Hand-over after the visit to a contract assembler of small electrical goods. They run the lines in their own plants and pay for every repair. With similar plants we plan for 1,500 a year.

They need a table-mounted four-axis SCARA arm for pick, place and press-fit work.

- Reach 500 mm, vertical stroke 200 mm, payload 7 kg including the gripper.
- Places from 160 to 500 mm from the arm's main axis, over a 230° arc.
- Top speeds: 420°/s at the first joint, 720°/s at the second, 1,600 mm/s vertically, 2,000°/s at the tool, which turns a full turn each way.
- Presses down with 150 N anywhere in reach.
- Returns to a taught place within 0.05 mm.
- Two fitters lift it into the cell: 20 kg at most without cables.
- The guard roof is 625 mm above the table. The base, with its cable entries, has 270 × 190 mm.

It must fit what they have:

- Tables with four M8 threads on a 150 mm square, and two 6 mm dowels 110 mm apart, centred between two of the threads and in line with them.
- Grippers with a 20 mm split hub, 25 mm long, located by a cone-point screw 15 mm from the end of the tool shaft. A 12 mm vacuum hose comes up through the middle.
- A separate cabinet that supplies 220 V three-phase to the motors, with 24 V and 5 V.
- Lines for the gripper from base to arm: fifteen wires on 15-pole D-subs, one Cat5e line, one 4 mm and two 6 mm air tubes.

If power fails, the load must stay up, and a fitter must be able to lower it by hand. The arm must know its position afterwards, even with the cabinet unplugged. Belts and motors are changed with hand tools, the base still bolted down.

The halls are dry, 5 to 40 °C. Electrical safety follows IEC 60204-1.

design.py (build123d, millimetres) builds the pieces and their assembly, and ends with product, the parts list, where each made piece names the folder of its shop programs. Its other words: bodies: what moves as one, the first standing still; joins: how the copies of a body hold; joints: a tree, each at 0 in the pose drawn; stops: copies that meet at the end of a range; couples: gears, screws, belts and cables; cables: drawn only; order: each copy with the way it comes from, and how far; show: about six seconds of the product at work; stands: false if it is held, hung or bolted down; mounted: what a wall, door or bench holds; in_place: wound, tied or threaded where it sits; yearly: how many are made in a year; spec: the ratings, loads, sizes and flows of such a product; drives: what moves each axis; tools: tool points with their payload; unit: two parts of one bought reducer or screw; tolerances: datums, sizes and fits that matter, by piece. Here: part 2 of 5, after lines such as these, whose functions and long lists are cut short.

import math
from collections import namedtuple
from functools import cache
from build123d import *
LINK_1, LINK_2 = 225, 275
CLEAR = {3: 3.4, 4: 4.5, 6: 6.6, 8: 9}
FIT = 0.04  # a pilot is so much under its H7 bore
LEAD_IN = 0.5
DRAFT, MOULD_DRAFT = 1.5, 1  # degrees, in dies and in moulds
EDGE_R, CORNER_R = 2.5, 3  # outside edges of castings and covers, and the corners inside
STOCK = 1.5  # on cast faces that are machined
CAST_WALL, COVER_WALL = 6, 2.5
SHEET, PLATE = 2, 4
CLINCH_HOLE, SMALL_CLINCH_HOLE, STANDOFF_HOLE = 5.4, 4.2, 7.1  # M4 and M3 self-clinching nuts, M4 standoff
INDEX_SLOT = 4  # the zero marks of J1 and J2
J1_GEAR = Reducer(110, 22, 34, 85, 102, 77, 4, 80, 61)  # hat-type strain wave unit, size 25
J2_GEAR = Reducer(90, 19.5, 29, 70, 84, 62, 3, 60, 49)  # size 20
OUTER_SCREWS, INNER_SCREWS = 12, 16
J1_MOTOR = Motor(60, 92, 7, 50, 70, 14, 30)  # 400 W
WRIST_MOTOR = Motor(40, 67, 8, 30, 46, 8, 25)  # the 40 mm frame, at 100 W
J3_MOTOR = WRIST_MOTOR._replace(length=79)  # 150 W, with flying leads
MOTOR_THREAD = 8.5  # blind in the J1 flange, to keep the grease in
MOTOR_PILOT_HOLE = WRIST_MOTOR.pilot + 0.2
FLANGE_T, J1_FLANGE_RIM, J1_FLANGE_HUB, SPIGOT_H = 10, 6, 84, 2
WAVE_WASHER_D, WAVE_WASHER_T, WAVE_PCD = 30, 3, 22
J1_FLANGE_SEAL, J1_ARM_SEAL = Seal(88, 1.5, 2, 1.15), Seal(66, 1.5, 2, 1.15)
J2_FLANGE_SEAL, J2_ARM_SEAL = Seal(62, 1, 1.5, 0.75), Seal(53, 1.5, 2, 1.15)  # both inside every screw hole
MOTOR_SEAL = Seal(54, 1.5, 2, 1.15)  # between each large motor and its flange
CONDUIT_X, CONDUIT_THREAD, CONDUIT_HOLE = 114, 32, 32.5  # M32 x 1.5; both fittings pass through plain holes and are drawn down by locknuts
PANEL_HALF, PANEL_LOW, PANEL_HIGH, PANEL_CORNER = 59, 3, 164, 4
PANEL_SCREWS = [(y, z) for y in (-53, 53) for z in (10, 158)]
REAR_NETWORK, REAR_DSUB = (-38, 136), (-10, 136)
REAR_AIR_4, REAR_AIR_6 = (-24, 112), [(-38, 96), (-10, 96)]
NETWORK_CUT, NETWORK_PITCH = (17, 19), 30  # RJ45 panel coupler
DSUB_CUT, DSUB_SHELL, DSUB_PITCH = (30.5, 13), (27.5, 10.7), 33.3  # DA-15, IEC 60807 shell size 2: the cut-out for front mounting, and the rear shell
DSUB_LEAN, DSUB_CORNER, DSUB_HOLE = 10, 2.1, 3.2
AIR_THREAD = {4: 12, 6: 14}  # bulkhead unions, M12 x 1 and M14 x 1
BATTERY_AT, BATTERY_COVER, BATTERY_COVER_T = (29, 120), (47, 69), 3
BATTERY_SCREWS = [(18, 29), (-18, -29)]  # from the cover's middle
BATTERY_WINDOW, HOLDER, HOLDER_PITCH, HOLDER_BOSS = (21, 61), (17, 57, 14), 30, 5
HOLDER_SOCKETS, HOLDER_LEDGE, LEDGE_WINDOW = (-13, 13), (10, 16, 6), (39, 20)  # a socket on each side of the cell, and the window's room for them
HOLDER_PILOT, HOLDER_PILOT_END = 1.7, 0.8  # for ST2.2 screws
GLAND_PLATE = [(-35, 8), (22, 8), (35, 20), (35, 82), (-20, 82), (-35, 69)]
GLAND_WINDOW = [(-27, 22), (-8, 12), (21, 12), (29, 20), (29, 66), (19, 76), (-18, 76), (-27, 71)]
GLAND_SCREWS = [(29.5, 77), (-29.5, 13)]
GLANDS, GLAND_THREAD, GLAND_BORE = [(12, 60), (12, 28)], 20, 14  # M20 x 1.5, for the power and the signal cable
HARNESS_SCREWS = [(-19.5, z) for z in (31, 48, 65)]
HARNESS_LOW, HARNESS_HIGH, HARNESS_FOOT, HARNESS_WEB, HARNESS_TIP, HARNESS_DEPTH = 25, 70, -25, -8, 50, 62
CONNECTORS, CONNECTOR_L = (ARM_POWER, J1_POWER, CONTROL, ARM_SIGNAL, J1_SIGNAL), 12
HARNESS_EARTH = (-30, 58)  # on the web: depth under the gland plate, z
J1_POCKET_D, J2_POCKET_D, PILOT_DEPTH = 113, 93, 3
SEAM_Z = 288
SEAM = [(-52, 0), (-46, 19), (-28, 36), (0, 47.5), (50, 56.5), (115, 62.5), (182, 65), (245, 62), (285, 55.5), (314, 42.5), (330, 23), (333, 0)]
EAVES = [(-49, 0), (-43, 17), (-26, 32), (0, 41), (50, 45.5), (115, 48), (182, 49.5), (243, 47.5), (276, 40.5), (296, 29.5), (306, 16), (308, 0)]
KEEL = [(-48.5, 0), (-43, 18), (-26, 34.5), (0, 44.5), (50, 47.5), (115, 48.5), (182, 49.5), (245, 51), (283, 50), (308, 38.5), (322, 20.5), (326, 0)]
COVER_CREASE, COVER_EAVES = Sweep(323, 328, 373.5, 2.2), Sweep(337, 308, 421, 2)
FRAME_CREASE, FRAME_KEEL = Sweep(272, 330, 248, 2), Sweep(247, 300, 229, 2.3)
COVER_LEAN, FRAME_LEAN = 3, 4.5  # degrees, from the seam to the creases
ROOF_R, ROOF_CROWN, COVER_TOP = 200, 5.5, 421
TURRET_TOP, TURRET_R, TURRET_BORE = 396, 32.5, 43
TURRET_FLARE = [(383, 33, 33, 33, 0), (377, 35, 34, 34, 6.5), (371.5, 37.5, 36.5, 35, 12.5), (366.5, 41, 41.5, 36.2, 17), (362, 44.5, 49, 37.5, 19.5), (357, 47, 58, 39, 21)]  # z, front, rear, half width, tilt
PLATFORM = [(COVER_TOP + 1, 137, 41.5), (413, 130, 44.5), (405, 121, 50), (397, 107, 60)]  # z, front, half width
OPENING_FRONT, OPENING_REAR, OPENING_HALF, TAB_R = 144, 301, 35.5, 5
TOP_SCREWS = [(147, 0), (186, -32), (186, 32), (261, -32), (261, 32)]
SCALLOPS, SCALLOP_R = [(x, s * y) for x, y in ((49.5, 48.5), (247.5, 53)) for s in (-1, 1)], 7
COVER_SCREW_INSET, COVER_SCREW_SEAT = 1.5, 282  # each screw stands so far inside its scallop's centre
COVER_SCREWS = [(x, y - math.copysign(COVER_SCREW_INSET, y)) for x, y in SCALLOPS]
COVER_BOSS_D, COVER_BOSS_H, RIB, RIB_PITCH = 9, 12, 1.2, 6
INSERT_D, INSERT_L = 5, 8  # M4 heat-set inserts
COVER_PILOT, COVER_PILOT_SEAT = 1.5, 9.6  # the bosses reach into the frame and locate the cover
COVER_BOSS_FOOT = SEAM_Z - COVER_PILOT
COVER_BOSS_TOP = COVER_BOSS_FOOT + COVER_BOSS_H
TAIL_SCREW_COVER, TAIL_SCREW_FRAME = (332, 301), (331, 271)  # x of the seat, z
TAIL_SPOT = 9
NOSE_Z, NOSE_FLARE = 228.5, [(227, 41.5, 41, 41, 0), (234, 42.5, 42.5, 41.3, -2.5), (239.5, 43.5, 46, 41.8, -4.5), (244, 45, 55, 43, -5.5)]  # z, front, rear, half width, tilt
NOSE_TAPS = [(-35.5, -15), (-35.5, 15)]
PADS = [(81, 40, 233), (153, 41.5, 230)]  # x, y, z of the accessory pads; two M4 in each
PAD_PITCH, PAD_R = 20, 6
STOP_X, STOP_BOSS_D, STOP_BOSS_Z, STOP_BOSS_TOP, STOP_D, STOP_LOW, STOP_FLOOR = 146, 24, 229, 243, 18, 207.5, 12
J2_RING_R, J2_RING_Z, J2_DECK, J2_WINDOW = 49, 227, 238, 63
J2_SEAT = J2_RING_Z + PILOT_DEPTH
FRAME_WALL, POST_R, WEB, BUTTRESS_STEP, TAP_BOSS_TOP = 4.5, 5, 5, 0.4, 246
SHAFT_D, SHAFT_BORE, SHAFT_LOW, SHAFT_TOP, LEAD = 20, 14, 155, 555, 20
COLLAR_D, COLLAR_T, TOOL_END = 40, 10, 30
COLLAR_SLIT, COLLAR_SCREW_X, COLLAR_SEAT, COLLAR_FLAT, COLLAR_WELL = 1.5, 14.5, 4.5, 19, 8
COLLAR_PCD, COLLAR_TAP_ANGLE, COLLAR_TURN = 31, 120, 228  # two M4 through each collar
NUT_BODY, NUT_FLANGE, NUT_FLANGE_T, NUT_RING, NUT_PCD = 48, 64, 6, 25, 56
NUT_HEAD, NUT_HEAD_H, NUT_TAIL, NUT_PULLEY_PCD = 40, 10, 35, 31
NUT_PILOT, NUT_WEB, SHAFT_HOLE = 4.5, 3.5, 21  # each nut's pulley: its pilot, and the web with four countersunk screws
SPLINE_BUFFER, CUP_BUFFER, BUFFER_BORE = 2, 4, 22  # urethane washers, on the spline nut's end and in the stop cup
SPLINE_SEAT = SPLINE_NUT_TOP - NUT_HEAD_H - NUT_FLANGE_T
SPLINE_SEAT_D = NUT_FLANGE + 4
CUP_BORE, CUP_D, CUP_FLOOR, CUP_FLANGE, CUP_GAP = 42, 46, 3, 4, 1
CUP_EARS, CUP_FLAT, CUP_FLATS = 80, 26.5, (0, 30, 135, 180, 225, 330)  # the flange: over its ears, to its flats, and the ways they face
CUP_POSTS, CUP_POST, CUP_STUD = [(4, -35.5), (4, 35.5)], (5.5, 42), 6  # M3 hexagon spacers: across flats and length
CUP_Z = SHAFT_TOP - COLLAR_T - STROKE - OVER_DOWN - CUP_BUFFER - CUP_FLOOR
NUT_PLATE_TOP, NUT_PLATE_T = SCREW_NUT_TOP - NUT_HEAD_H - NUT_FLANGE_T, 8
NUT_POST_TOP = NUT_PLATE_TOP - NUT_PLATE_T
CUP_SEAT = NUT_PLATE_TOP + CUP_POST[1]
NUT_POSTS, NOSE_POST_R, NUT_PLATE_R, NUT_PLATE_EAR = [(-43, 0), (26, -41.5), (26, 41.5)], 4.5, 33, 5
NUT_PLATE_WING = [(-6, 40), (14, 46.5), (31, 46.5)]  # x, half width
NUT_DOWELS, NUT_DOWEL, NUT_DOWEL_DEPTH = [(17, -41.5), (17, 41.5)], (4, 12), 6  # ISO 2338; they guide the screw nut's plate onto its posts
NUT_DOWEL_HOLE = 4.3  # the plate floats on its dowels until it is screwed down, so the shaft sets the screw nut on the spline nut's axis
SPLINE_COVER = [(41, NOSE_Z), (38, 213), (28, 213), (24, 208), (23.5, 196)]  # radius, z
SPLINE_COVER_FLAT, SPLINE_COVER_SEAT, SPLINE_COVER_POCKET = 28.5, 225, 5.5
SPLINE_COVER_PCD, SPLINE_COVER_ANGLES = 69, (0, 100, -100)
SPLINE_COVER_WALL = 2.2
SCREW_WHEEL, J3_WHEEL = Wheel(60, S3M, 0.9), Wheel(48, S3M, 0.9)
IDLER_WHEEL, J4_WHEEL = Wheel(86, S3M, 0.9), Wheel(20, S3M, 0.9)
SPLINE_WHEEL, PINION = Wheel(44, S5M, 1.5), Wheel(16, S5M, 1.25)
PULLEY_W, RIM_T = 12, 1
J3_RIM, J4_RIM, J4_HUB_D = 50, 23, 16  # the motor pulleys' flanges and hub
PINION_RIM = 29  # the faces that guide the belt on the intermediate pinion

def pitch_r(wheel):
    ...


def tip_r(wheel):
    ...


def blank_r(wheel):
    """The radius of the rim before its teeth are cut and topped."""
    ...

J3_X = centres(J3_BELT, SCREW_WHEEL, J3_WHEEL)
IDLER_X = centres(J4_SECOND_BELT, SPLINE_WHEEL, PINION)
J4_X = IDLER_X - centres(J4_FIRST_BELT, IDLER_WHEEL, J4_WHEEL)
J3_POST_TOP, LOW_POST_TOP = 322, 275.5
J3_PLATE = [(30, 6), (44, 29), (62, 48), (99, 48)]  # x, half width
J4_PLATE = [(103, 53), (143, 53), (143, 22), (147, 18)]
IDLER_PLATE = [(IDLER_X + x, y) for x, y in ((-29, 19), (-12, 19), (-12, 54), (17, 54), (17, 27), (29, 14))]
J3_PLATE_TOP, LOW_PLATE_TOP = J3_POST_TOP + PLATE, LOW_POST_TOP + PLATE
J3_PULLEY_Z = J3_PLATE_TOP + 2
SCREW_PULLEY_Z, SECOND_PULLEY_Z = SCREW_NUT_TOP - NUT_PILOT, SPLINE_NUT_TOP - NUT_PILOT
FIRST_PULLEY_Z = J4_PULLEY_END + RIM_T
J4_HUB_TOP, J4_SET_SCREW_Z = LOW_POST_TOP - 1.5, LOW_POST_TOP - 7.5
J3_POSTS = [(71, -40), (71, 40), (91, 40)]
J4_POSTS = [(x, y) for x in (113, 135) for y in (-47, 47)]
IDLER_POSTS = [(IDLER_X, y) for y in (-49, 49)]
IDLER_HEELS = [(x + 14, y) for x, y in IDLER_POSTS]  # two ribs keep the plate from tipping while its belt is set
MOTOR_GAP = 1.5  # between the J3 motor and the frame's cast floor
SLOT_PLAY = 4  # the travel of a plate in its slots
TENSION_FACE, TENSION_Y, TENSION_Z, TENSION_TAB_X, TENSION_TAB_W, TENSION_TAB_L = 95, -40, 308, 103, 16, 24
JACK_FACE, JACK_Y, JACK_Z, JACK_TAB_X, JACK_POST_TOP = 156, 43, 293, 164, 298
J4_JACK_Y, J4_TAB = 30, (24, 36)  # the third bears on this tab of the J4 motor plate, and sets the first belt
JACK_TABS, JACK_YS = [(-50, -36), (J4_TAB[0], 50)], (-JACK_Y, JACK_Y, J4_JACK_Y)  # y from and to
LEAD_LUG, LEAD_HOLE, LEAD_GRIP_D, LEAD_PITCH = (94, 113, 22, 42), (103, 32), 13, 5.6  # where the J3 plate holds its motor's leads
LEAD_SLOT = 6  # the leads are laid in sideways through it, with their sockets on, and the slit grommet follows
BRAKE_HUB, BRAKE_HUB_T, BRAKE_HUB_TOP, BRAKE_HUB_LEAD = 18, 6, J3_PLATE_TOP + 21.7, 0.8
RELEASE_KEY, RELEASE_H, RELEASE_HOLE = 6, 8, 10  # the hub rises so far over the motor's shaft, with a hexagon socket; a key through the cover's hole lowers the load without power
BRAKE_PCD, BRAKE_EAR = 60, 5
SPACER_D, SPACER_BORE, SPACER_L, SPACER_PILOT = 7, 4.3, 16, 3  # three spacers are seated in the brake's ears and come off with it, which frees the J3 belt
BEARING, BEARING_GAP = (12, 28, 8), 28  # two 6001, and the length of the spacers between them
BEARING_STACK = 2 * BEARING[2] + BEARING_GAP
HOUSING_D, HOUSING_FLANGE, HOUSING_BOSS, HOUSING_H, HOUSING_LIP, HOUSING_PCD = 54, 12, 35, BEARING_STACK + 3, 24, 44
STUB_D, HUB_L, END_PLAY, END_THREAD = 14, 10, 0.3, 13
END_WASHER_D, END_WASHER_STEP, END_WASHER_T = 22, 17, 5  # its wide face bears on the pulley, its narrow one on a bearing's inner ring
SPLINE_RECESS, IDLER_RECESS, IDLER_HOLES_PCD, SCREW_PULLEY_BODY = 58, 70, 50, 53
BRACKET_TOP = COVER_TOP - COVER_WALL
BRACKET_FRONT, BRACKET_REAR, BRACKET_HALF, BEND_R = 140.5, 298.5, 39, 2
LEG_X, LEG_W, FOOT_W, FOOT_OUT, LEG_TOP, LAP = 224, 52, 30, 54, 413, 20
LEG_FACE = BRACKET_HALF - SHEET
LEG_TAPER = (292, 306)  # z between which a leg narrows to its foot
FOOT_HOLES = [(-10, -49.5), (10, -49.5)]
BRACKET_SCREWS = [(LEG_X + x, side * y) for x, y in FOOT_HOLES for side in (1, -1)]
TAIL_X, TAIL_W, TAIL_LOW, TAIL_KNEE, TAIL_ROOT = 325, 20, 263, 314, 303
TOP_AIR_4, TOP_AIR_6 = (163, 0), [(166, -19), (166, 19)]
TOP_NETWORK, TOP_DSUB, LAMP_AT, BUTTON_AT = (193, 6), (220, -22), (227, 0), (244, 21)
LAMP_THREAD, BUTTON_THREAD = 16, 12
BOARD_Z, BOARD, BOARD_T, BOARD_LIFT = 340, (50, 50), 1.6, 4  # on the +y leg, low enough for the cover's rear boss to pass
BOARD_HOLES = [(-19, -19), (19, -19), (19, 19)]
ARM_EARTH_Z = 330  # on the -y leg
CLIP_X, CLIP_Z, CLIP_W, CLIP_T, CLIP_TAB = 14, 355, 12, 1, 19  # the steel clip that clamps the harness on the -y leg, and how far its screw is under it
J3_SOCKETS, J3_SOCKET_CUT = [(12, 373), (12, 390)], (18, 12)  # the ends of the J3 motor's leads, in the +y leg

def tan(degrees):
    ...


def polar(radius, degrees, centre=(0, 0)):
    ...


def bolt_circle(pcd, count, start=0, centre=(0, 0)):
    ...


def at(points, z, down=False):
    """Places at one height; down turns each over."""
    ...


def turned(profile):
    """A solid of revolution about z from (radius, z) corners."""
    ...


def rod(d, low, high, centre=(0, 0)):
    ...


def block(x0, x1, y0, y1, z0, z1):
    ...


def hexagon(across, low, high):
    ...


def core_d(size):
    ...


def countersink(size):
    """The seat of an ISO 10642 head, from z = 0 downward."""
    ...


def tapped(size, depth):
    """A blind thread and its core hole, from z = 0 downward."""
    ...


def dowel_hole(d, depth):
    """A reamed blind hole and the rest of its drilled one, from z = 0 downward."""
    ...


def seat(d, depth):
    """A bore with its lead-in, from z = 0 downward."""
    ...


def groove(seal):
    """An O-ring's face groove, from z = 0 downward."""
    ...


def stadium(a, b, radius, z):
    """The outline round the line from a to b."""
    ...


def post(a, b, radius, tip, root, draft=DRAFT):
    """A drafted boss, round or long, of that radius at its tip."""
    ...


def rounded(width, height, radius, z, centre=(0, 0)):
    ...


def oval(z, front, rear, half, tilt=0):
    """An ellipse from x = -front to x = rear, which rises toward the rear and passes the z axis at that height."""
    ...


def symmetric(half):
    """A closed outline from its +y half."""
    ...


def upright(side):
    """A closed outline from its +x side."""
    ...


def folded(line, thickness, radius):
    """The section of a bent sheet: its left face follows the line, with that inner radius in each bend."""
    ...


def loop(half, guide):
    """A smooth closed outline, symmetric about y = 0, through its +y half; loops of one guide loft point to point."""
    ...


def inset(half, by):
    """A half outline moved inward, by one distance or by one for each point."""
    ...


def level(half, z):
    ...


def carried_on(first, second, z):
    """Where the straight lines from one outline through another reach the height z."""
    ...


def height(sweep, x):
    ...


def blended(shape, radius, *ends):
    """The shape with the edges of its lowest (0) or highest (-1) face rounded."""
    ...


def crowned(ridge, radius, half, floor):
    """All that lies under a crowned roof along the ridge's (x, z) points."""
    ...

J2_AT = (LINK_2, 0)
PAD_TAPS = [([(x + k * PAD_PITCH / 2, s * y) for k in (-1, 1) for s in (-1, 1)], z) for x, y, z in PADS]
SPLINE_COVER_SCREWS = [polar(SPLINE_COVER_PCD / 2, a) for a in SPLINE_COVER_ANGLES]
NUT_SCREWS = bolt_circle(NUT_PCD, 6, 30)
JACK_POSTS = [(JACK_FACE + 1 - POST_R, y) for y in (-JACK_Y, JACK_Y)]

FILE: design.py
def creased(crease, lean, rim, rim_line, wall, start, end):
    """The side wall of the frame or the cover: from the seam to its crease, and on through its rim to the height end."""
    seam = level(SEAM, SEAM_Z)
    heights = [height(crease, x) for x, _ in SEAM]
    fold = [(x, y, z) for (x, y), z in zip(inset(SEAM, [abs(z - SEAM_Z) * tan(lean) for z in heights]), heights)]
    edge = [(x, y, height(rim_line, x)) for x, y in rim]
    slant = [wall * math.dist(a, b) / abs(a[2] - b[2]) for a, b in zip(fold, edge)]
    seam, fold, edge = inset(seam, wall), inset(fold, [(wall + s) / 2 for s in slant]), inset(edge, slant)
    return Solid.make_loft([loop(half, SEAM) for half in (carried_on(seam, fold, start), fold, carried_on(fold, edge, end))], ruled=True)


def frame_sides(wall, top=SEAM_Z):
    return creased(FRAME_CREASE, FRAME_LEAN, KEEL, FRAME_KEEL, wall, top, J2_RING_Z - 4)


def above_keel(wall):
    """All that lies over the frame's curved underside."""
    line = [Vector(x, -80, height(FRAME_KEEL, x) + wall) for x in range(-60, 341, 50)]
    corners = [line[-1], (line[-1].X, -80, 330), (line[0].X, -80, 330), line[0]]
    return Solid.extrude(Face(Wire([Edge.make_spline(line), *map(Edge.make_line, corners, corners[1:])])), (0, 160, 0))


def outward(point, by=25):
    return (point[0], point[1] + math.copysign(by, point[1])) if point[1] else (point[0] + math.copysign(by, point[0]), 0)


def scallop(point, wall=0):
    """The recess under a cover screw, or the wall round it."""
    top = height(FRAME_CREASE, point[0]) - 0.5
    return post(point, outward(point), SCALLOP_R + wall, top + wall, J2_RING_Z - 2)


@cache
def frame_pattern():
    """The frame's outside as cast, with stock on the nose, the pads and the J2 ring."""
    with BuildPart() as pattern:
        add(blended(frame_sides(0) & above_keel(0), EDGE_R, 0))
        add(Solid.make_loft([oval(*section) for section in NOSE_FLARE]))
        add(post(J2_AT, J2_AT, J2_RING_R, J2_RING_Z - STOCK, J2_SEAT + 2))
        add(post((STOP_X, 0), (STOP_X, 0), STOP_BOSS_D / 2, STOP_BOSS_Z - STOCK, STOP_BOSS_Z + 6))
        for x, y, z in PADS:
            for side in (-y, y):
                add(post((x - PAD_PITCH / 2, side), (x + PAD_PITCH / 2, side), PAD_R, z - STOCK, z + 5))
        for point in SCALLOPS:
            add(scallop(point), mode=Mode.SUBTRACT)
    return pattern.part


@cache
def frame_room():
    """The tub inside the frame, less its seats, bosses and posts"""
    root, rim = J2_RING_Z, SEAM_Z - 2
    with BuildPart() as room:
        add(blended(frame_sides(FRAME_WALL) & above_keel(FRAME_WALL), CORNER_R, 0))
        floor, wide = J3_POST_TOP - J3_MOTOR.length - MOTOR_GAP, WRIST_MOTOR.frame + 2 * MOTOR_GAP
        add(Solid.make_loft([rounded(wide + SLOT_PLAY + grow, wide + grow, 4 + grow / 2, floor + grow, (J3_X, 0)) for grow in (0, 3)], ruled=True))
        standing = [post((0, 0), (0, 0), SPLINE_SEAT_D / 2 - 1, SPLINE_SEAT + STOCK, root), post(J2_AT, J2_AT, J2_RING_R + 8, J2_DECK, root),
                    post((STOP_X, 0), (STOP_X, 0), STOP_D / 2, STOP_BOSS_TOP, root),
                    post((TAIL_X + 20, 0), (TAIL_X + 40, 0), 20 + 1, rim, root)]
        for recess, point in zip(SCALLOPS, COVER_SCREWS):
            standing += [scallop(recess, FRAME_WALL), post(point, outward(point), SCALLOP_R, SEAM_Z, root)]
        for point in J4_POSTS + IDLER_POSTS + BRACKET_SCREWS + [(LEG_X + FOOT_W / 2, s * FOOT_OUT) for s in (-1, 1)]:
            standing.append(post(point, outward(point), POST_R, LOW_POST_TOP + STOCK, root))
        for point in [(PADS[0][0], s * PADS[0][1]) for s in (-1, 1)]:
            standing.append(post(point, outward(point), WEB / 2, rim, root))
        for point in IDLER_HEELS:
            standing.append(post(point, outward(point), WEB / 2, LOW_POST_TOP + STOCK, root))
        # Posts close to the wall are joined to it over nearly their whole width, so that the die has no thin blades.
        for point, radius in [(NUT_POSTS[0], NOSE_POST_R)] + [(point, POST_R) for point in NUT_DOWELS + NUT_POSTS[1:] + JACK_POSTS]:
            standing.append(post(point, outward(point), radius - BUTTRESS_STEP, SEAM_Z - BUTTRESS_STEP, root))
        for point in JACK_POSTS:
            standing.append(post(outward(point, POST_R + 1), outward(point), PAD_PITCH / 2 + 1, TAP_BOSS_TOP, root))
        for point in PAD_TAPS[1][0] + NOSE_TAPS:
            standing.append(post(point, outward(point), POST_R, TAP_BOSS_TOP, root))
        for solid in standing + tall_posts():
            add(solid, mode=Mode.SUBTRACT)
    return room.part


def tall_posts(root=J2_RING_Z):
    """The posts that rise past the seam: under the screw nut plate and the J3 motor plate, and for two tension screws"""
    x, y, _ = PADS[0]
    return ([post(NUT_POSTS[0], NUT_POSTS[0], NOSE_POST_R, NUT_POST_TOP + STOCK, root)] + [post(point, point, POST_R, JACK_POST_TOP, root) for point in JACK_POSTS]
            + [post(dowel, screw, POST_R, NUT_POST_TOP + STOCK, root) for dowel, screw in zip(NUT_DOWELS, NUT_POSTS[1:])]
            + [post((x - PAD_PITCH / 2, side), (x + PAD_PITCH / 2, side), POST_R, J3_POST_TOP + STOCK, root) for side in (-y, y)])


def frame_windows():
    """The cored bore for the spline nut and the window for the J2 motor"""
    taper = 2 * (J2_DECK - J2_RING_Z + STOCK) * tan(DRAFT)
    return [post((0, 0), (0, 0), NUT_BODY / 2 - STOCK - 0.5, NOSE_FLARE[0][0], SPLINE_SEAT + STOCK),
            Solid.make_loft([rounded(J2_WINDOW, J2_WINDOW, 6, J2_RING_Z - STOCK, J2_AT), rounded(J2_WINDOW + taper, J2_WINDOW + taper, 6 + taper / 2, J2_DECK, J2_AT)], ruled=True)]


@cache
def frame_casting():
    with BuildPart() as casting:
        add(frame_pattern())
        add(frame_room(), mode=Mode.SUBTRACT)
        add(frame_windows(), mode=Mode.SUBTRACT)
        add(tall_posts(SEAM_Z))
    return casting.part


def make_outer_arm_frame():
    low, high = J2_RING_Z - 5, J3_POST_TOP + 5
    with BuildPart() as frame:
        add(frame_casting())
        # nose
        add(rod(2 * J2_RING_R, low, NOSE_Z), mode=Mode.SUBTRACT)
        add(rod(SPLINE_SEAT_D, SPLINE_SEAT, SPLINE_SEAT + 2 * STOCK), mode=Mode.SUBTRACT)
        with Locations((0, 0, SPLINE_SEAT)):
            add(seat(NUT_BODY, SPLINE_SEAT - low), mode=Mode.SUBTRACT)
        with Locations(*NUT_SCREWS):
            add(rod(core_d(4), low, SPLINE_SEAT), mode=Mode.SUBTRACT)
            add(rod(4, SPLINE_SEAT - 12, SPLINE_SEAT), mode=Mode.SUBTRACT)
        for size, depth, points in ((3, 8, SPLINE_COVER_SCREWS), (4, 10, NOSE_TAPS)):
            with Locations(*at(points, NOSE_Z, down=True)):
                add(tapped(size, depth), mode=Mode.SUBTRACT)
        # accessory pads and the stop's boss
        for points, z in PAD_TAPS:
            for a, b in zip(points[:2], points[2:]):
                add(post(a, b, PAD_R + 1, z, low), mode=Mode.SUBTRACT)
            with Locations(*at(points, z, down=True)):
                add(tapped(4, 10), mode=Mode.SUBTRACT)
        add(rod(STOP_BOSS_D + 2, low, STOP_BOSS_Z, (STOP_X, 0)), mode=Mode.SUBTRACT)
        add(rod(8, low, STOP_BOSS_TOP, (STOP_X, 0)), mode=Mode.SUBTRACT)
        # J2 seat
        with Locations(J2_AT):
            add(rod(2 * J2_RING_R + 4, low, J2_RING_Z), mode=Mode.SUBTRACT)
            with Locations(*at([(0, 0)], J2_RING_Z, down=True)):
                add(seat(J2_GEAR.outer, PILOT_DEPTH), mode=Mode.SUBTRACT)
            with Locations(*bolt_circle(J2_GEAR.outer_pcd, OUTER_SCREWS)):
                add(rod(J2_GEAR.screw, J2_SEAT, J2_DECK), mode=Mode.SUBTRACT)
            add(block(-INDEX_SLOT / 2, INDEX_SLOT / 2, -J2_RING_R - 4, -J2_RING_R + 6, low, J2_RING_Z + 1.5), mode=Mode.SUBTRACT)
        # posts
        add(block(-60, J3_X / 2, -60, 60, NUT_POST_TOP, high), mode=Mode.SUBTRACT)
        with Locations(*at(NUT_DOWELS, NUT_POST_TOP)):
            add(dowel_hole(NUT_DOWEL[0], NUT_DOWEL_DEPTH), mode=Mode.SUBTRACT)
        add(block(0, LINK_2, -60, 60, J3_POST_TOP, high), mode=Mode.SUBTRACT)
        for point in J4_POSTS + IDLER_POSTS + IDLER_HEELS + BRACKET_SCREWS:
            extrude(Face(stadium(point, (point[0], math.copysign(FOOT_OUT - 3, point[1])), 6, LOW_POST_TOP)), 2 * STOCK, dir=(0, 0, 1), mode=Mode.SUBTRACT)
        for points, z, depth in ((NUT_POSTS, NUT_POST_TOP, 10), (J3_POSTS, J3_POST_TOP, 13), (J4_POSTS + IDLER_POSTS, LOW_POST_TOP, 13), (BRACKET_SCREWS, LOW_POST_TOP, 10)):
            with Locations(*at(points, z)):
                add(tapped(4, depth), mode=Mode.SUBTRACT)
        add(block(TENSION_FACE, TENSION_FACE + 5, TENSION_Y - 8, TENSION_Y + 8, TENSION_Z - 4, high), mode=Mode.SUBTRACT)
        for _, y in JACK_POSTS:
            add(block(JACK_FACE, JACK_FACE + 5, y - 8, y + 8, JACK_Z - 4, high), mode=Mode.SUBTRACT)
        # cover screws and the tail
        with Locations(*COVER_SCREWS):
            add(rod(8, low, COVER_SCREW_SEAT), mode=Mode.SUBTRACT)
            add(rod(CLEAR[4], low, SEAM_Z), mode=Mode.SUBTRACT)
            add(rod(COVER_PILOT_SEAT, COVER_BOSS_FOOT, SEAM_Z), mode=Mode.SUBTRACT)
        extrude(Face(stadium((TAIL_X - 6, -TAIL_W / 2 - 1), (TAIL_X - 6, TAIL_W / 2 + 1), 6, TAIL_LOW - 1)), SEAM_Z - TAIL_LOW + 1, dir=(0, 0, 1), mode=Mode.SUBTRACT)
        add(tail_hole(TAIL_SCREW_FRAME), mode=Mode.SUBTRACT)
    return frame.part


# ================================================================ arm cover
def turret(wall):
    rings = [oval(z - 2 * wall * tan(tilt), front - wall, rear - wall, half - wall, tilt) for z, front, rear, half, tilt in TURRET_FLARE]
    z, r = TURRET_FLARE[0][:2]
    drum = turned([(0, z), (r - wall, z), (TURRET_R - wall, TURRET_TOP - wall), (0, TURRET_TOP - wall)])
    return [Solid.make_loft(rings), drum if wall else blended(drum, EDGE_R - 1, -1)]


def platform(wall):
    rear = SEAM[-1][0] + 20
    return Solid.make_loft([stadium((front + half, 0), (rear, 0), half - wall, z - wall / 2) for z, front, half in PLATFORM])


@cache
def cover_body(wall):
    """The cover's outside, or with a wall the room under it."""
    ridge = [(x, height(COVER_EAVES, x) + ROOF_CROWN - 1.05 * wall) for x in range(-60, 341, 50)]
    sides = creased(COVER_CREASE, COVER_LEAN, EAVES, COVER_EAVES, wall, SEAM_Z, COVER_TOP + 8)
    hood = crowned(ridge, ROOF_R, 70, SEAM_Z - 10) & sides
    with BuildPart() as body:
        for solid in turret(wall) + [platform(wall)]:
            add(solid)
        add(sides, mode=Mode.INTERSECT)
        add(hood if wall else blended(hood, EDGE_R, -1))
        split(bisect_by=Plane.XY.offset(COVER_TOP - wall), keep=Keep.BOTTOM)
    return body.part


def cover_windows():
    """The holes for the shaft and the release key, and the opening for the connectors, with a tab for each screw."""
    with BuildPart() as windows:
        with BuildSketch(Plane.XY.offset(BRACKET_TOP)) as opening:
            add(Face(stadium((OPENING_FRONT + OPENING_HALF, 0), (OPENING_REAR - OPENING_HALF, 0), OPENING_HALF, 0)))
            with Locations(*TOP_SCREWS):
                Circle(TAB_R, mode=Mode.SUBTRACT)
                Circle(CLEAR[4] / 2)
        extrude(amount=COVER_WALL)
        add(rod(TURRET_BORE, TURRET_TOP - COVER_WALL, TURRET_TOP))
        add(rod(RELEASE_HOLE, BRAKE_HUB_TOP, COVER_TOP, (J3_X, 0)))
    return windows.part


def cover_ribs():
    """Two ribs that bear on the bracket's tail"""
    return [post((TAIL_X + 0.9, y), (TAIL_X + 20, y), RIB / 2, SEAM_Z + 4, COVER_TOP - 30, MOULD_DRAFT / 2) for y in (-6, 6)]


def cover_boss(point):
    """A tube for a heat-set insert and the two ribs that tie it to the wall"""
    bore, outside, draft = INSERT_D / 2, COVER_BOSS_D / 2, COVER_BOSS_H * tan(MOULD_DRAFT / 2)
    with BuildPart() as boss:
        lathe([(bore, COVER_BOSS_FOOT), (outside, COVER_BOSS_FOOT), (outside + draft, COVER_BOSS_TOP), (bore - draft, COVER_BOSS_TOP)])
        for y in (-RIB_PITCH / 2, RIB_PITCH / 2):
            add(post((outside / 2, y), (2 * COVER_BOSS_D, y), RIB / 2, SEAM_Z, COVER_BOSS_TOP, MOULD_DRAFT / 2))
    return boss.part.moved(Location(point, math.copysign(90, point[1])))


@cache
def cover_room():
    with BuildPart() as room:
        add(cover_body(COVER_WALL))
        for solid in cover_ribs() + [cover_boss(point) for point in COVER_SCREWS]:
            add(solid, mode=Mode.SUBTRACT)
    return room.part


def cover_pilots():
    """The bosses' ends, which stand out under the seam."""
    return [cover_boss(point) & rod(2 * COVER_BOSS_D, COVER_BOSS_FOOT, SEAM_Z, point) for point in COVER_SCREWS]


def tail_hole(place):
    """The spot face and the hole for a screw through the tail."""
    return turned([(0, 5), (TAIL_SPOT / 2, 5), (TAIL_SPOT / 2, 0), (CLEAR[4] / 2, 0), (CLEAR[4] / 2, -7), (0, -7)]).moved(Location((place[0], 0, place[1]), (0, 90, 0)))


def make_arm_cover():
    with BuildPart() as cover:
        add(cover_body(0))
        add(cover_room(), mode=Mode.SUBTRACT)
        add(cover_pilots())
        add(cover_windows(), mode=Mode.SUBTRACT)
        add(tail_hole(TAIL_SCREW_COVER), mode=Mode.SUBTRACT)
    return cover.part


# ================================================================ spline cover and battery cover
def spline_cover_body(wall):
    """The spline cover's outside, or with a wall the room inside it."""
    (top_r, top), (shelf_r, shelf), (blend_r, _), (tube_r, tube), (end_r, end) = SPLINE_COVER
    lean = (top - shelf) * tan(2 * MOULD_DRAFT)
    with BuildPart() as body:
        with BuildSketch(Plane.XZ):
            with BuildLine():
                Polyline((blend_r - wall, shelf + wall), (shelf_r - wall, shelf + wall), (top_r - wall, top), (0, top), (0, end), (end_r - wall, end), (tube_r - wall, tube + wall / 2))
                RadiusArc((tube_r - wall, tube + wall / 2), (blend_r - wall, shelf + wall), 6 + wall)
            make_face()
        revolve(axis=Axis.Z)
        with BuildSketch(Plane.XZ):
            flat = wall - SPLINE_COVER_FLAT
            Polygon((flat, top), (flat + 2 * lean, 2 * shelf - top), (-50, 2 * shelf - top), (-50, top), align=None)
        extrude(amount=50, both=True, mode=Mode.SUBTRACT)
        for angle, point in zip(SPLINE_COVER_ANGLES, SPLINE_COVER_SCREWS):
            roof = top if wall else SPLINE_COVER_SEAT
            add(post(point, polar(50, angle), SPLINE_COVER_POCKET + wall, roof, shelf - 1, MOULD_DRAFT * (1 + bool(wall))), mode=Mode.SUBTRACT)
    return body.part


def make_spline_cover():
    with BuildPart() as cover:
        add(spline_cover_body(0))
        add(spline_cover_body(SPLINE_COVER_WALL), mode=Mode.SUBTRACT)
        with Locations(*SPLINE_COVER_SCREWS):
            add(rod(CLEAR[3], SPLINE_COVER_SEAT, NOSE_Z), mode=Mode.SUBTRACT)
    return cover.part


HOLDER_SCREWS = [(0, -HOLDER_PITCH / 2), (0, HOLDER_PITCH / 2)]


def make_battery_cover():
    with BuildPart() as cover:
        with BuildSketch():
            RectangleRounded(*BATTERY_COVER, 3)
        extrude(amount=BATTERY_COVER_T, taper=2 * MOULD_DRAFT)
        for point in HOLDER_SCREWS:  # bosses for the cell holder
            add(post(point, point, 2.8, -HOLDER_BOSS, 0, MOULD_DRAFT))
            add(rod(HOLDER_PILOT, -HOLDER_BOSS, HOLDER_PILOT_END, point), mode=Mode.SUBTRACT)
        with Locations(*BATTERY_SCREWS):
            add(rod(CLEAR[4], 0, BATTERY_COVER_T), mode=Mode.SUBTRACT)
    return cover.part


# ================================================================ sheet and plate
def pair(centre, pitch, upright):
    return [(centre[0] + k * pitch / 2 * (not upright), centre[1] + k * pitch / 2 * upright) for k in (-1, 1)]


BATTERY_FIXINGS = [(BATTERY_AT[0] + y, BATTERY_AT[1] + z) for y, z in BATTERY_SCREWS]
REAR_SOCKET_HOLES = pair(REAR_NETWORK, NETWORK_PITCH, True) + pair(REAR_DSUB, DSUB_PITCH, True)
TOP_SOCKET_HOLES = pair(TOP_NETWORK, NETWORK_PITCH, False) + pair(TOP_DSUB, DSUB_PITCH, False)
BOARD_FIXINGS = [(x, BOARD_Z + y) for x, y in BOARD_HOLES]


def circles(d, points):
    """Round holes in the sketch that is being drawn."""
    with Locations(*points):
        Circle(d / 2, mode=Mode.SUBTRACT)


def window(size, centre, upright=False):
    with Locations(centre):
        RectangleRounded(*size, 1, rotation=90 * upright, mode=Mode.SUBTRACT)


def d_shape(length, width):
    """A D-sub's outline, with its wide side toward +y."""
    x, y = length / 2 - DSUB_CORNER, width / 2 - DSUB_CORNER
    return Face(Wire.make_polygon(upright([(x - 2 * y * tan(DSUB_LEAN), -y), (x, y)])).offset_2d(DSUB_CORNER))


def dsub_window(centre, turn=0):
    """The cut-out for a DA-15, with both screw holes opened into it."""
    with Locations(Location(centre, turn)):
        add(d_shape(*DSUB_CUT), mode=Mode.SUBTRACT)
        SlotCenterToCenter(DSUB_PITCH, DSUB_HOLE, mode=Mode.SUBTRACT)


def slots(points):
    with Locations(*points):
        SlotCenterToCenter(SLOT_PLAY, CLEAR[4], mode=Mode.SUBTRACT)


def outline(corners, radius):
    face = Face(Wire.make_polygon(corners))
    return face.fillet_2d(radius, face.vertices())


def make_rear_panel():
    with BuildPart() as panel:
        with BuildSketch():
            with Locations((0, (PANEL_LOW + PANEL_HIGH) / 2)):
                RectangleRounded(2 * PANEL_HALF, PANEL_HIGH - PANEL_LOW, PANEL_CORNER)
            add(outline(GLAND_WINDOW, 3), mode=Mode.SUBTRACT)
            window(BATTERY_WINDOW, BATTERY_AT)
            window(LEDGE_WINDOW, BATTERY_AT)
            window(NETWORK_CUT, REAR_NETWORK)
            dsub_window(REAR_DSUB, 90)
            circles(AIR_THREAD[4] + 0.4, [REAR_AIR_4])
            circles(AIR_THREAD[6] + 0.4, REAR_AIR_6)
            circles(CLEAR[4], PANEL_SCREWS)
            circles(CLINCH_HOLE, BATTERY_FIXINGS + GLAND_SCREWS)
            circles(CLEAR[3], REAR_SOCKET_HOLES[:2])
        extrude(amount=SHEET)
    return panel.part


def make_gland_plate():
    with BuildPart() as plate:
        with BuildSketch():
            add(outline(GLAND_PLATE, 4))
            circles(GLAND_THREAD + 0.4, GLANDS)
            circles(CLEAR[4], GLAND_SCREWS)
            circles(CLEAR[3], HARNESS_SCREWS)
        extrude(amount=SHEET)
    return plate.part


HARNESS_LINE = [(HARNESS_FOOT, 0), (HARNESS_WEB + SHEET, 0), (HARNESS_WEB + SHEET, SHEET - HARNESS_DEPTH), (HARNESS_TIP, SHEET - HARNESS_DEPTH)]


def make_harness_bracket():  # carries the connectors behind the glands
    with BuildPart() as bracket:
        extrude(Plane.XZ.offset(-HARNESS_LOW) * folded(HARNESS_LINE, SHEET, BEND_R), HARNESS_HIGH - HARNESS_LOW, dir=(0, 1, 0))
        with Locations(*HARNESS_SCREWS):
            add(rod(SMALL_CLINCH_HOLE, -SHEET, 0), mode=Mode.SUBTRACT)
        for connector in CONNECTORS:
            with Locations((*connector.at, -HARNESS_DEPTH)):
                Box(*connector.cut, 2 * SHEET, mode=Mode.SUBTRACT)
        with Locations(Location((HARNESS_WEB, HARNESS_EARTH[1], HARNESS_EARTH[0]), (0, 90, 0))):
            add(rod(CLINCH_HOLE, 0, SHEET), mode=Mode.SUBTRACT)
    return bracket.part


def bracket_top():
    """The connector plate's outline and holes."""
    rear_centre = OPENING_REAR - OPENING_HALF - 2
    with BuildSketch() as top:
        add(Face(stadium((BRACKET_FRONT + BRACKET_HALF, 0), (rear_centre, 0), BRACKET_HALF, 0)))
        add(Face.make_rect(2 * BRACKET_REAR, 100), mode=Mode.INTERSECT)
        window(NETWORK_CUT, TOP_NETWORK, upright=True)
        dsub_window(TOP_DSUB)
        circles(AIR_THREAD[4] + 0.4, [TOP_AIR_4])
        circles(AIR_THREAD[6] + 0.4, TOP_AIR_6)
        circles(LAMP_THREAD + 0.4, [LAMP_AT])
        circles(BUTTON_THREAD + 0.4, [BUTTON_AT])
        circles(CONDUIT_HOLE, [J2_AT])
        circles(CLINCH_HOLE, TOP_SCREWS)
        circles(CLEAR[3], TOP_SOCKET_HOLES[:2])
        with Locations(*[(LEG_X, s * BRACKET_HALF) for s in (-1, 1)]):  # reliefs at the laps' bends
            RectangleRounded(LEG_W + 2 * SHEET, 2 * (BEND_R + SHEET + 1), 0.9, mode=Mode.SUBTRACT)
    return top.sketch


LAP_LINE = [(BRACKET_HALF - BEND_R - SHEET - 2, BRACKET_TOP), (BRACKET_HALF, BRACKET_TOP), (BRACKET_HALF, BRACKET_TOP - LAP)]
TAIL_LINE = [(BRACKET_REAR - 1, BRACKET_TOP), (TAIL_ROOT, BRACKET_TOP), (TAIL_X, TAIL_KNEE), (TAIL_X, TAIL_LOW)]
LEG_LINE = [(-FOOT_OUT, LOW_POST_TOP + SHEET), (-LEG_FACE, LOW_POST_TOP + SHEET), (-LEG_FACE, LEG_TOP)]
LEG_SIDE = [(FOOT_W / 2, LEG_TAPER[0]), (LEG_W / 2, LEG_TAPER[1]), (LEG_W / 2, LEG_TOP)]
LEG_NUTS = [(0, ARM_EARTH_Z), *[(side * CLIP_X, CLIP_Z - CLIP_TAB) for side in (-1, 1)]]  # a driver reaches each screw through the other leg


def make_connector_bracket():
    with BuildPart() as bracket:
        extrude(Plane.YZ.offset(LEG_X - LEG_W / 2) * folded(LAP_LINE, SHEET, BEND_R), LEG_W, dir=(1, 0, 0))
        mirror(about=Plane.XZ)
        extrude(Pos(0, 0, BRACKET_TOP) * bracket_top(), SHEET, dir=(0, 0, -1))
        extrude(Plane.XZ.offset(-TAIL_W / 2) * folded(TAIL_LINE, SHEET, BEND_R), TAIL_W, dir=(0, -1, 0))
        with Locations(Plane.YZ), Locations((0, TAIL_SCREW_COVER[1]), (0, TAIL_SCREW_FRAME[1])):
            add(rod(CLINCH_HOLE, TAIL_X - SHEET, TAIL_X), mode=Mode.SUBTRACT)
    return bracket.part

def make_bracket_leg():  # one carries the gyroscope board and the J3 motor's sockets, the other the earth lug and the harness clip
    with BuildPart() as leg:
        extrude(Plane.YZ * folded(LEG_LINE, SHEET, BEND_R), LEG_W / 2, both=True)
        with BuildSketch(Plane.XZ):
            Polygon(*upright([(FOOT_W / 2, LOW_POST_TOP), *LEG_SIDE]), align=None)
            circles(STANDOFF_HOLE, BOARD_FIXINGS)
            circles(CLINCH_HOLE, LEG_NUTS)
            with Locations(*J3_SOCKETS):
                Rectangle(*J3_SOCKET_CUT, mode=Mode.SUBTRACT)
        extrude(amount=FOOT_OUT, mode=Mode.INTERSECT)
        with Locations(*FOOT_HOLES):
            add(rod(CLEAR[4], LOW_POST_TOP, LOW_POST_TOP + SHEET), mode=Mode.SUBTRACT)
    return leg.part


J3_MOTOR_SCREWS = bolt_circle(WRIST_MOTOR.pcd, 2, 45, (J3_X, 0))
J4_MOTOR_SCREWS = bolt_circle(WRIST_MOTOR.pcd, 2, 45, (J4_X, 0))
BRAKE_SCREWS = bolt_circle(BRAKE_PCD, 3, 180, (J3_X, 0))  # one stands inside the belt, none toward the J4 motor
HOUSING_SCREWS = bolt_circle(HOUSING_PCD, 3, 180, (IDLER_X, 0))
TAB_LINE = [(J3_PLATE[-1][0] - 5, PLATE), (TENSION_TAB_X + PLATE, PLATE), (TENSION_TAB_X + PLATE, PLATE - TENSION_TAB_L)]
J4_TAB_LINE = [(J4_PLATE[1][0] - 2, PLATE), (JACK_FACE - PLATE, PLATE), (JACK_FACE - PLATE, TENSION_TAB_L)]
JACK_TAB_LINE = [(-IDLER_PLATE[1][0] - 2, PLATE), (-JACK_TAB_X - PLATE, PLATE), (-JACK_TAB_X - PLATE, TENSION_TAB_L)]  # x counts toward the nose


def j3_plate_flat():
    """The J3 motor plate without its tab and its drilled holes."""
    x0, x1, y0, y1 = LEAD_LUG
    with BuildSketch() as plan:
        Polygon(*symmetric(J3_PLATE), align=None)
        add(outline([(x0, y0), (x1, y0), (x1, y1), (x0, y1)], 4))
        circles(MOTOR_PILOT_HOLE, [(J3_X, 0)])
        circles(LEAD_GRIP_D, [LEAD_HOLE])
        with Locations(LEAD_HOLE):
            Rectangle(x1 - x0, LEAD_SLOT, align=(Align.MIN, Align.CENTER), mode=Mode.SUBTRACT)
        fillet(plan.vertices().filter_by(lambda v: abs(abs(v.Y - LEAD_HOLE[1]) - LEAD_SLOT / 2) < 0.01 and v.X > LEAD_HOLE[0]), 1)
        slots(J3_POSTS)
    return plan.sketch


def make_j3_motor_plate():
    with BuildPart() as plate:
        with BuildSketch():
            add(j3_plate_flat())
            circles(4, J3_MOTOR_SCREWS + BRAKE_SCREWS)
        extrude(amount=PLATE)
        extrude(Plane.XZ.offset(-TENSION_Y - TENSION_TAB_W / 2) * folded(TAB_LINE, PLATE, PLATE), TENSION_TAB_W, dir=(0, -1, 0))
        with Locations(Plane.YZ.offset(TENSION_TAB_X)):
            add(rod(4, 0, PLATE, (TENSION_Y, TENSION_Z - J3_POST_TOP)), mode=Mode.SUBTRACT)
    return plate.part


def j4_plate_flat():
    with BuildSketch() as plan:
        add(outline(symmetric(J4_PLATE), 3))
        circles(MOTOR_PILOT_HOLE, [(J4_X, 0)])
        slots(J4_POSTS)
    return plan.sketch


def make_j4_motor_plate():
    with BuildPart() as plate:
        with BuildSketch():
            add(j4_plate_flat())
            circles(4, J4_MOTOR_SCREWS)
        extrude(amount=PLATE)
        extrude(Plane.XZ.offset(-J4_TAB[0]) * folded(J4_TAB_LINE, PLATE, PLATE), J4_TAB[1] - J4_TAB[0], dir=(0, 1, 0))
    return plate.part


def intermediate_plate_flat():
    with BuildSketch() as plan:
        add(outline(symmetric(IDLER_PLATE), 4))
        circles(HOUSING_LIP + 1, [(IDLER_X, 0)])
        slots(IDLER_POSTS)
    return plan.sketch


def make_intermediate_plate():
    with BuildPart() as plate:
        with BuildSketch():
            add(intermediate_plate_flat())
            circles(4, HOUSING_SCREWS)
        extrude(amount=PLATE)
        for start, end in JACK_TABS:
            forward = Plane((0, start, 0), x_dir=(-1, 0, 0), z_dir=(0, 1, 0))
            extrude(forward * folded(JACK_TAB_LINE, PLATE, PLATE), end - start, dir=(0, 1, 0))
        with Locations(Plane.YZ.offset(JACK_TAB_X)), Locations(*[(y, JACK_Z - LOW_POST_TOP) for y in JACK_YS]):
            add(rod(4, 0, PLATE), mode=Mode.SUBTRACT)
    return plate.part


def nut_plate_outline():
    with BuildSketch() as plan:
        Circle(NUT_PLATE_R)
        add(Face(stadium((0, 0), NUT_POSTS[0], NUT_PLATE_EAR, 0)))
        add(outline(symmetric(NUT_PLATE_WING), 4))
        fillet(plan.vertices().filter_by(lambda v: abs(math.hypot(v.X, v.Y) - NUT_PLATE_R) < 0.01 and v.X < NUT_PLATE_R - 0.01), 3)
    return plan.sketch


def make_screw_nut_plate():
    with BuildPart() as plate:
        extrude(nut_plate_outline(), NUT_PLATE_T, dir=(0, 0, 1))
        with Locations((0, 0, NUT_PLATE_T)):
            add(seat(NUT_BODY, NUT_PLATE_T), mode=Mode.SUBTRACT)
        for d, points in ((4, NUT_SCREWS), (3, CUP_POSTS), (CLEAR[4], NUT_POSTS), (NUT_DOWEL_HOLE, NUT_DOWELS)):
            with Locations(*points):
                add(rod(d, 0, NUT_PLATE_T), mode=Mode.SUBTRACT)
    return plate.part


def make_gyroscope_board():
    with BuildPart() as board:
        with BuildSketch():
            Rectangle(*BOARD)
            circles(4.3, BOARD_HOLES)
        extrude(amount=BOARD_T)
    return board.part


# ================================================================ turned pieces
def broken(profile, size=LEAD_IN, keep=()):
    """A (radius, z) outline, counter-clockwise, with its outside corners chamfered, but for those in keep."""
    out = []
    for k, corner in enumerate(profile):
        here, before, after = Vector(corner), Vector(profile[k - 1]), Vector(profile[(k + 1) % len(profile)])
        if corner[0] and k not in keep and (here - before).cross(after - here).Z > 0:
            out += [(round(p.X, 4), round(p.Y, 4)) for p in (here + (end - here).normalized() * size for end in (before, after))]
        else:
            out.append(corner)
    return out


def ring(bore, outside, length, size=LEAD_IN):
    return broken([(bore / 2, 0), (outside / 2, 0), (outside / 2, length), (bore / 2, length)], size)


def lathe(profile):
    """Revolves a (radius, z) outline into the piece that is being built."""
    revolve(Plane.XZ * Face(Wire.make_polygon(profile)), Axis.Z)


def flange_profile(gear):
    bore, spigot = J1_MOTOR.pilot / 2, (gear.spigot - FIT) / 2
    if gear is J1_GEAR:
        hub = (J1_FLANGE_HUB - FIT) / 2
        outside = [(hub, -FLANGE_T), (hub, -J1_FLANGE_RIM), (gear.outer / 2, -J1_FLANGE_RIM), (gear.outer / 2, 0)]
    else:
        outside = [((gear.outer - FIT) / 2, -FLANGE_T), ((gear.outer - FIT) / 2, 0)]
    return broken([(bore, -FLANGE_T), *outside, (spigot, 0), (spigot, SPIGOT_H), (bore, SPIGOT_H)])


def motor_flange(gear, seal):
    with BuildPart() as flange:
        lathe(flange_profile(gear))
        add(groove(seal), mode=Mode.SUBTRACT)
        with Locations(*bolt_circle(gear.outer_pcd, OUTER_SCREWS)):
            add(rod(CLEAR[gear.screw], -FLANGE_T, SPIGOT_H), mode=Mode.SUBTRACT)
        with Locations(*at([(0, 0)], -FLANGE_T, down=True)):
            add(groove(MOTOR_SEAL), mode=Mode.SUBTRACT)
        with Locations(*at(bolt_circle(J1_MOTOR.pcd, 4, 45), -FLANGE_T, down=True)):
            add(tapped(4, MOTOR_THREAD), mode=Mode.SUBTRACT)
    return flange.part


def make_j1_motor_flange():
    return motor_flange(J1_GEAR, J1_FLANGE_SEAL)


def make_j2_motor_flange():
    return motor_flange(J2_GEAR, J2_FLANGE_SEAL)


WAVE_SCREWS = bolt_circle(WAVE_PCD, 3, 60)


def make_wave_washer():
    with BuildPart() as washer:
        with BuildSketch():
            Circle(WAVE_WASHER_D / 2)
            circles(CLEAR[4], [(0, 0)])
            circles(CLEAR[3], WAVE_SCREWS)
        extrude(amount=WAVE_WASHER_T)
    return washer.part


def plain(profile):
    with BuildPart() as piece:
        lathe(profile)
    return piece.part


def washer_of(bore, outside, thickness):
    with BuildPart() as washer:
        with BuildSketch():
            Circle(outside / 2)
            circles(bore, [(0, 0)])
        extrude(amount=thickness)
    return washer.part


END_WASHER_PROFILE = broken([(CLEAR[6] / 2, 0), (END_WASHER_D / 2, 0), (END_WASHER_D / 2, END_WASHER_T - 1), (END_WASHER_STEP / 2, END_WASHER_T - 1),
                             (END_WASHER_STEP / 2, END_WASHER_T), (CLEAR[6] / 2, END_WASHER_T)], 0.3)


def make_end_washer():
    return plain(END_WASHER_PROFILE)


INNER_SPACER_PROFILE = ring(BEARING[0] + 0.2, 16, BEARING_GAP - FIT / 2, 0.2)  # a little short, so that the end screw takes up the bearings' play
OUTER_SPACER_PROFILE = ring(HOUSING_LIP, BEARING[1] - 0.1, BEARING_GAP, 0.2)
BRAKE_SPACER_PROFILE = ring(SPACER_BORE, SPACER_D - FIT, SPACER_L + SPACER_PILOT, 0.2)
CUP_RIM = CUP_SEAT - CUP_Z
CUP_PROFILE = broken([(BUFFER_BORE / 2, 0), (CUP_D / 2, 0), (CUP_D / 2, CUP_RIM), (CUP_EARS / 2, CUP_RIM), (CUP_EARS / 2, CUP_RIM + CUP_FLANGE), (CUP_BORE / 2, CUP_RIM + CUP_FLANGE),
                      (CUP_BORE / 2, CUP_FLOOR), (BUFFER_BORE / 2, CUP_FLOOR)], keep=(3, 7))
GUIDE_H = LOW_PLATE_TOP - SECOND_PULLEY_Z - PULLEY_W
GUIDE_PROFILE = broken([(BEARING[0] / 2, 0), (PINION_RIM / 2, 0), (PINION_RIM / 2, 1.5), (7.75, 1.5), (7.75, GUIDE_H), (BEARING[0] / 2, GUIDE_H)], 0.3)
STOP_L = STOP_BOSS_Z - STOP_LOW
STOP_PROFILE = broken([(7, 0), (STOP_D / 2, 0), (STOP_D / 2, STOP_L), (CLEAR[8] / 2, STOP_L), (CLEAR[8] / 2, STOP_L - STOP_FLOOR), (7, STOP_L - STOP_FLOOR)], keep=(4,))
HOUSING_PROFILE = broken([(BEARING[1] / 2, 0), (HOUSING_D / 2, 0), (HOUSING_D / 2, HOUSING_FLANGE), (HOUSING_BOSS / 2, HOUSING_FLANGE), (HOUSING_BOSS / 2, HOUSING_H),
                          (HOUSING_LIP / 2, HOUSING_H), (HOUSING_LIP / 2, BEARING_STACK), (BEARING[1] / 2, BEARING_STACK)], keep=(6,))


def make_inner_bearing_spacer():
    return plain(INNER_SPACER_PROFILE)


def make_outer_bearing_spacer():
    return plain(OUTER_SPACER_PROFILE)


def make_brake_spacer():
    return plain(BRAKE_SPACER_PROFILE)


def make_stop_cup():
    with BuildPart() as cup:
        lathe(CUP_PROFILE)
        for angle in CUP_FLATS:
            add(block(CUP_FLAT, CUP_EARS, -CUP_EARS, CUP_EARS, 0, CUP_RIM + CUP_FLANGE).rotate(Axis.Z, angle), mode=Mode.SUBTRACT)
        with Locations(*at(CUP_POSTS, CUP_RIM + CUP_FLANGE)):
            add([rod(CLEAR[3], -CUP_FLANGE, 0), countersink(3)], mode=Mode.SUBTRACT)
    return cup.part


def make_belt_guide():  # the intermediate pinion's upper flange
    return plain(GUIDE_PROFILE)


def make_stop_post():
    return plain(STOP_PROFILE)


def make_bearing_housing():
    with BuildPart() as housing:
        lathe(HOUSING_PROFILE)
        with Locations(*bolt_circle(HOUSING_PCD, 3)):
            add(rod(CLEAR[4], 0, HOUSING_FLANGE), mode=Mode.SUBTRACT)
    return housing.part


COLLAR_PROFILE = ring(SHAFT_D, COLLAR_D, COLLAR_T)
COLLAR_TAPS = bolt_circle(COLLAR_PCD, 2, COLLAR_TAP_ANGLE)


def make_stop_collar():
    across = Plane((0, 0, COLLAR_T / 2), x_dir=(1, 0, 0), z_dir=(0, 1, 0))
    with BuildPart() as collar:
        lathe(COLLAR_PROFILE)
        add(block(0, COLLAR_D, -COLLAR_SLIT / 2, COLLAR_SLIT / 2, 0, COLLAR_T), mode=Mode.SUBTRACT)
        add(block(-COLLAR_D, COLLAR_D, COLLAR_FLAT, COLLAR_D, 0, COLLAR_T), mode=Mode.SUBTRACT)
        extrude(across * Face(stadium((COLLAR_SCREW_X, 0), (COLLAR_D, 0), COLLAR_WELL / 2, COLLAR_SEAT)), COLLAR_D, dir=(0, 1, 0), mode=Mode.SUBTRACT)
        with Locations(across):
            add(rod(4, 0, COLLAR_D), mode=Mode.SUBTRACT)
            for d, low, high in ((CLEAR[4], 0, COLLAR_D), (4, -COLLAR_D, 0)):
                add(rod(d, low, high, (COLLAR_SCREW_X, 0)), mode=Mode.SUBTRACT)
        with Locations(*COLLAR_TAPS):
            add(rod(4, 0, COLLAR_T), mode=Mode.SUBTRACT)
    return collar.part


def radial(z, radius=0):
    """The places of two set screws, at right angles."""
    return [Plane((*polar(radius, a), z), z_dir=(*polar(1, a), 0)).location for a in (0, 90)]


def make_brake_hub():
    with BuildPart() as hub:
        with BuildSketch():
            Rectangle(BRAKE_HUB, BRAKE_HUB)
        extrude(amount=BRAKE_HUB_T + RELEASE_H)
        chamfer(hub.faces().sort_by(Axis.Z)[-1].outer_wire().edges(), BRAKE_HUB_LEAD)
        # the hexagon is broached right through, as it passes the shaft's bore
        add([rod(WRIST_MOTOR.shaft, 0, BRAKE_HUB_T + 1), hexagon(RELEASE_KEY, 0, BRAKE_HUB_T + RELEASE_H)], mode=Mode.SUBTRACT)
        with Locations(*radial(BRAKE_HUB_T / 2)):
            add(rod(4, 0, BRAKE_HUB), mode=Mode.SUBTRACT)
    return hub.part


# ================================================================ toothed pulleys
def crossing(radius, centre, reach):
    """Where, on the +y side, a circle about the origin meets one of the radius reach about centre."""
    apart = math.hypot(*centre)
    turn = math.degrees(math.atan2(centre[1], centre[0]) + math.acos((radius ** 2 + apart ** 2 - reach ** 2) / (2 * radius * apart)))
    return Vector(polar(radius, turn))


def grooves(wheel):
    """All that is cut from a pulley's rim, as one face: each groove has two hollow flanks, rounded into the lands."""
    form, tip, step = wheel.form, tip_r(wheel), 360 / wheel.teeth
    centre = (pitch_r(wheel), -form.width / 2)
    edge, root, centre = crossing(tip - form.edge, centre, form.flank + form.edge), crossing(tip - form.depth, centre, form.flank), Vector(centre)
    land, mouth = edge.normalized() * tip, centre + (edge - centre).normalized() * form.flank
    between = lambda about, a, b: about + (a + b - about * 2).normalized() * (a - about).length
    side = [root, between(centre, root, mouth), mouth, between(edge, mouth, land), land]
    one = [*[Vector(p.X, -p.Y) for p in side[::-1]], Vector(tip - form.depth, 0), *side, Vector(polar(tip, step / 2))]
    points = [p.rotate(Axis.Z, k * step) for k in range(wheel.teeth) for p in one]
    arcs = [Edge.make_three_point_arc(*corners) for corners in zip(points[::2], points[1::2], points[2::2] + points[:1])]
    return Face(Wire.make_circle(blank_r(wheel) + 1), [Wire(arcs)])


def cut_teeth(wheel, low=0):
    extrude(Pos(0, 0, low) * grooves(wheel), PULLEY_W, dir=(0, 0, 1), mode=Mode.SUBTRACT)


def nut_pulley_profile(outside, recess):
    """A rim on the (radius, z) corners outside, with its recess, the web, and the pilot for the nut's head."""
    top = NUT_PILOT + NUT_WEB
    corners = [(NUT_HEAD / 2, 0), *outside, (recess / 2, outside[-1][1]), (recess / 2, top), (SHAFT_HOLE / 2, top), (SHAFT_HOLE / 2, NUT_PILOT), (NUT_HEAD / 2, NUT_PILOT)]
    return broken(corners, keep=range(1, len(corners)))


SCREW_TEETH_Z = J3_PULLEY_Z - SCREW_PULLEY_Z
SPLINE_PULLEY_PROFILE = nut_pulley_profile([(blank_r(SPLINE_WHEEL), z) for z in (0, PULLEY_W)], SPLINE_RECESS)
SCREW_PULLEY_PROFILE = nut_pulley_profile([(SCREW_PULLEY_BODY / 2, z) for z in (0, SCREW_TEETH_Z)] + [(blank_r(SCREW_WHEEL), SCREW_TEETH_Z + z) for z in (0, PULLEY_W)], CUP_D + 2 * CUP_GAP)
NUT_PULLEY_SCREWS = bolt_circle(NUT_PULLEY_PCD, 4, 45)


def nut_pulley(profile, wheel, teeth_z):
    with BuildPart() as pulley:
        lathe(profile)
        cut_teeth(wheel, teeth_z)
        with Locations(*at(NUT_PULLEY_SCREWS, NUT_PILOT + NUT_WEB)):
            add([rod(CLEAR[4], -NUT_WEB, 0), countersink(4)], mode=Mode.SUBTRACT)
    return pulley.part


def make_spline_nut_pulley():
    return nut_pulley(SPLINE_PULLEY_PROFILE, SPLINE_WHEEL, 0)


def make_screw_nut_pulley():
    return nut_pulley(SCREW_PULLEY_PROFILE, SCREW_WHEEL, SCREW_TEETH_Z)


def motor_pulley(wheel, rim, screw_z, hub_top=None):
    """A catalogue pulley with two flanges and two threads for set screws; its teeth run from z = 0 up."""
    with BuildPart() as pulley:
        add(rod(2 * blank_r(wheel), 0, PULLEY_W))
        cut_teeth(wheel)
        add([rod(rim, -RIM_T, 0), rod(rim, PULLEY_W, PULLEY_W + RIM_T)])
        if hub_top:
            add(rod(J4_HUB_D, PULLEY_W, hub_top))
        add(rod(WRIST_MOTOR.shaft, -RIM_T, hub_top or PULLEY_W + RIM_T), mode=Mode.SUBTRACT)
        with Locations(*radial(screw_z)):
            add(rod(4, 0, pitch_r(wheel)), mode=Mode.SUBTRACT)
    return pulley.part


J3_SET_SCREWS, J4_SET_SCREWS = PULLEY_W / 2, J4_SET_SCREW_Z - FIRST_PULLEY_Z


def make_j3_motor_pulley():
    return motor_pulley(J3_WHEEL, J3_RIM, J3_SET_SCREWS)


def make_j4_motor_pulley():
    return motor_pulley(J4_WHEEL, J4_RIM, J4_SET_SCREWS, J4_HUB_TOP - FIRST_PULLEY_Z)


HUB_TOP = SECOND_PULLEY_Z - FIRST_PULLEY_Z
KEYWAY_TO, KEYSEAT = STUB_D / 2 + 1.8, 2.5  # DIN 6885, 4 x 4
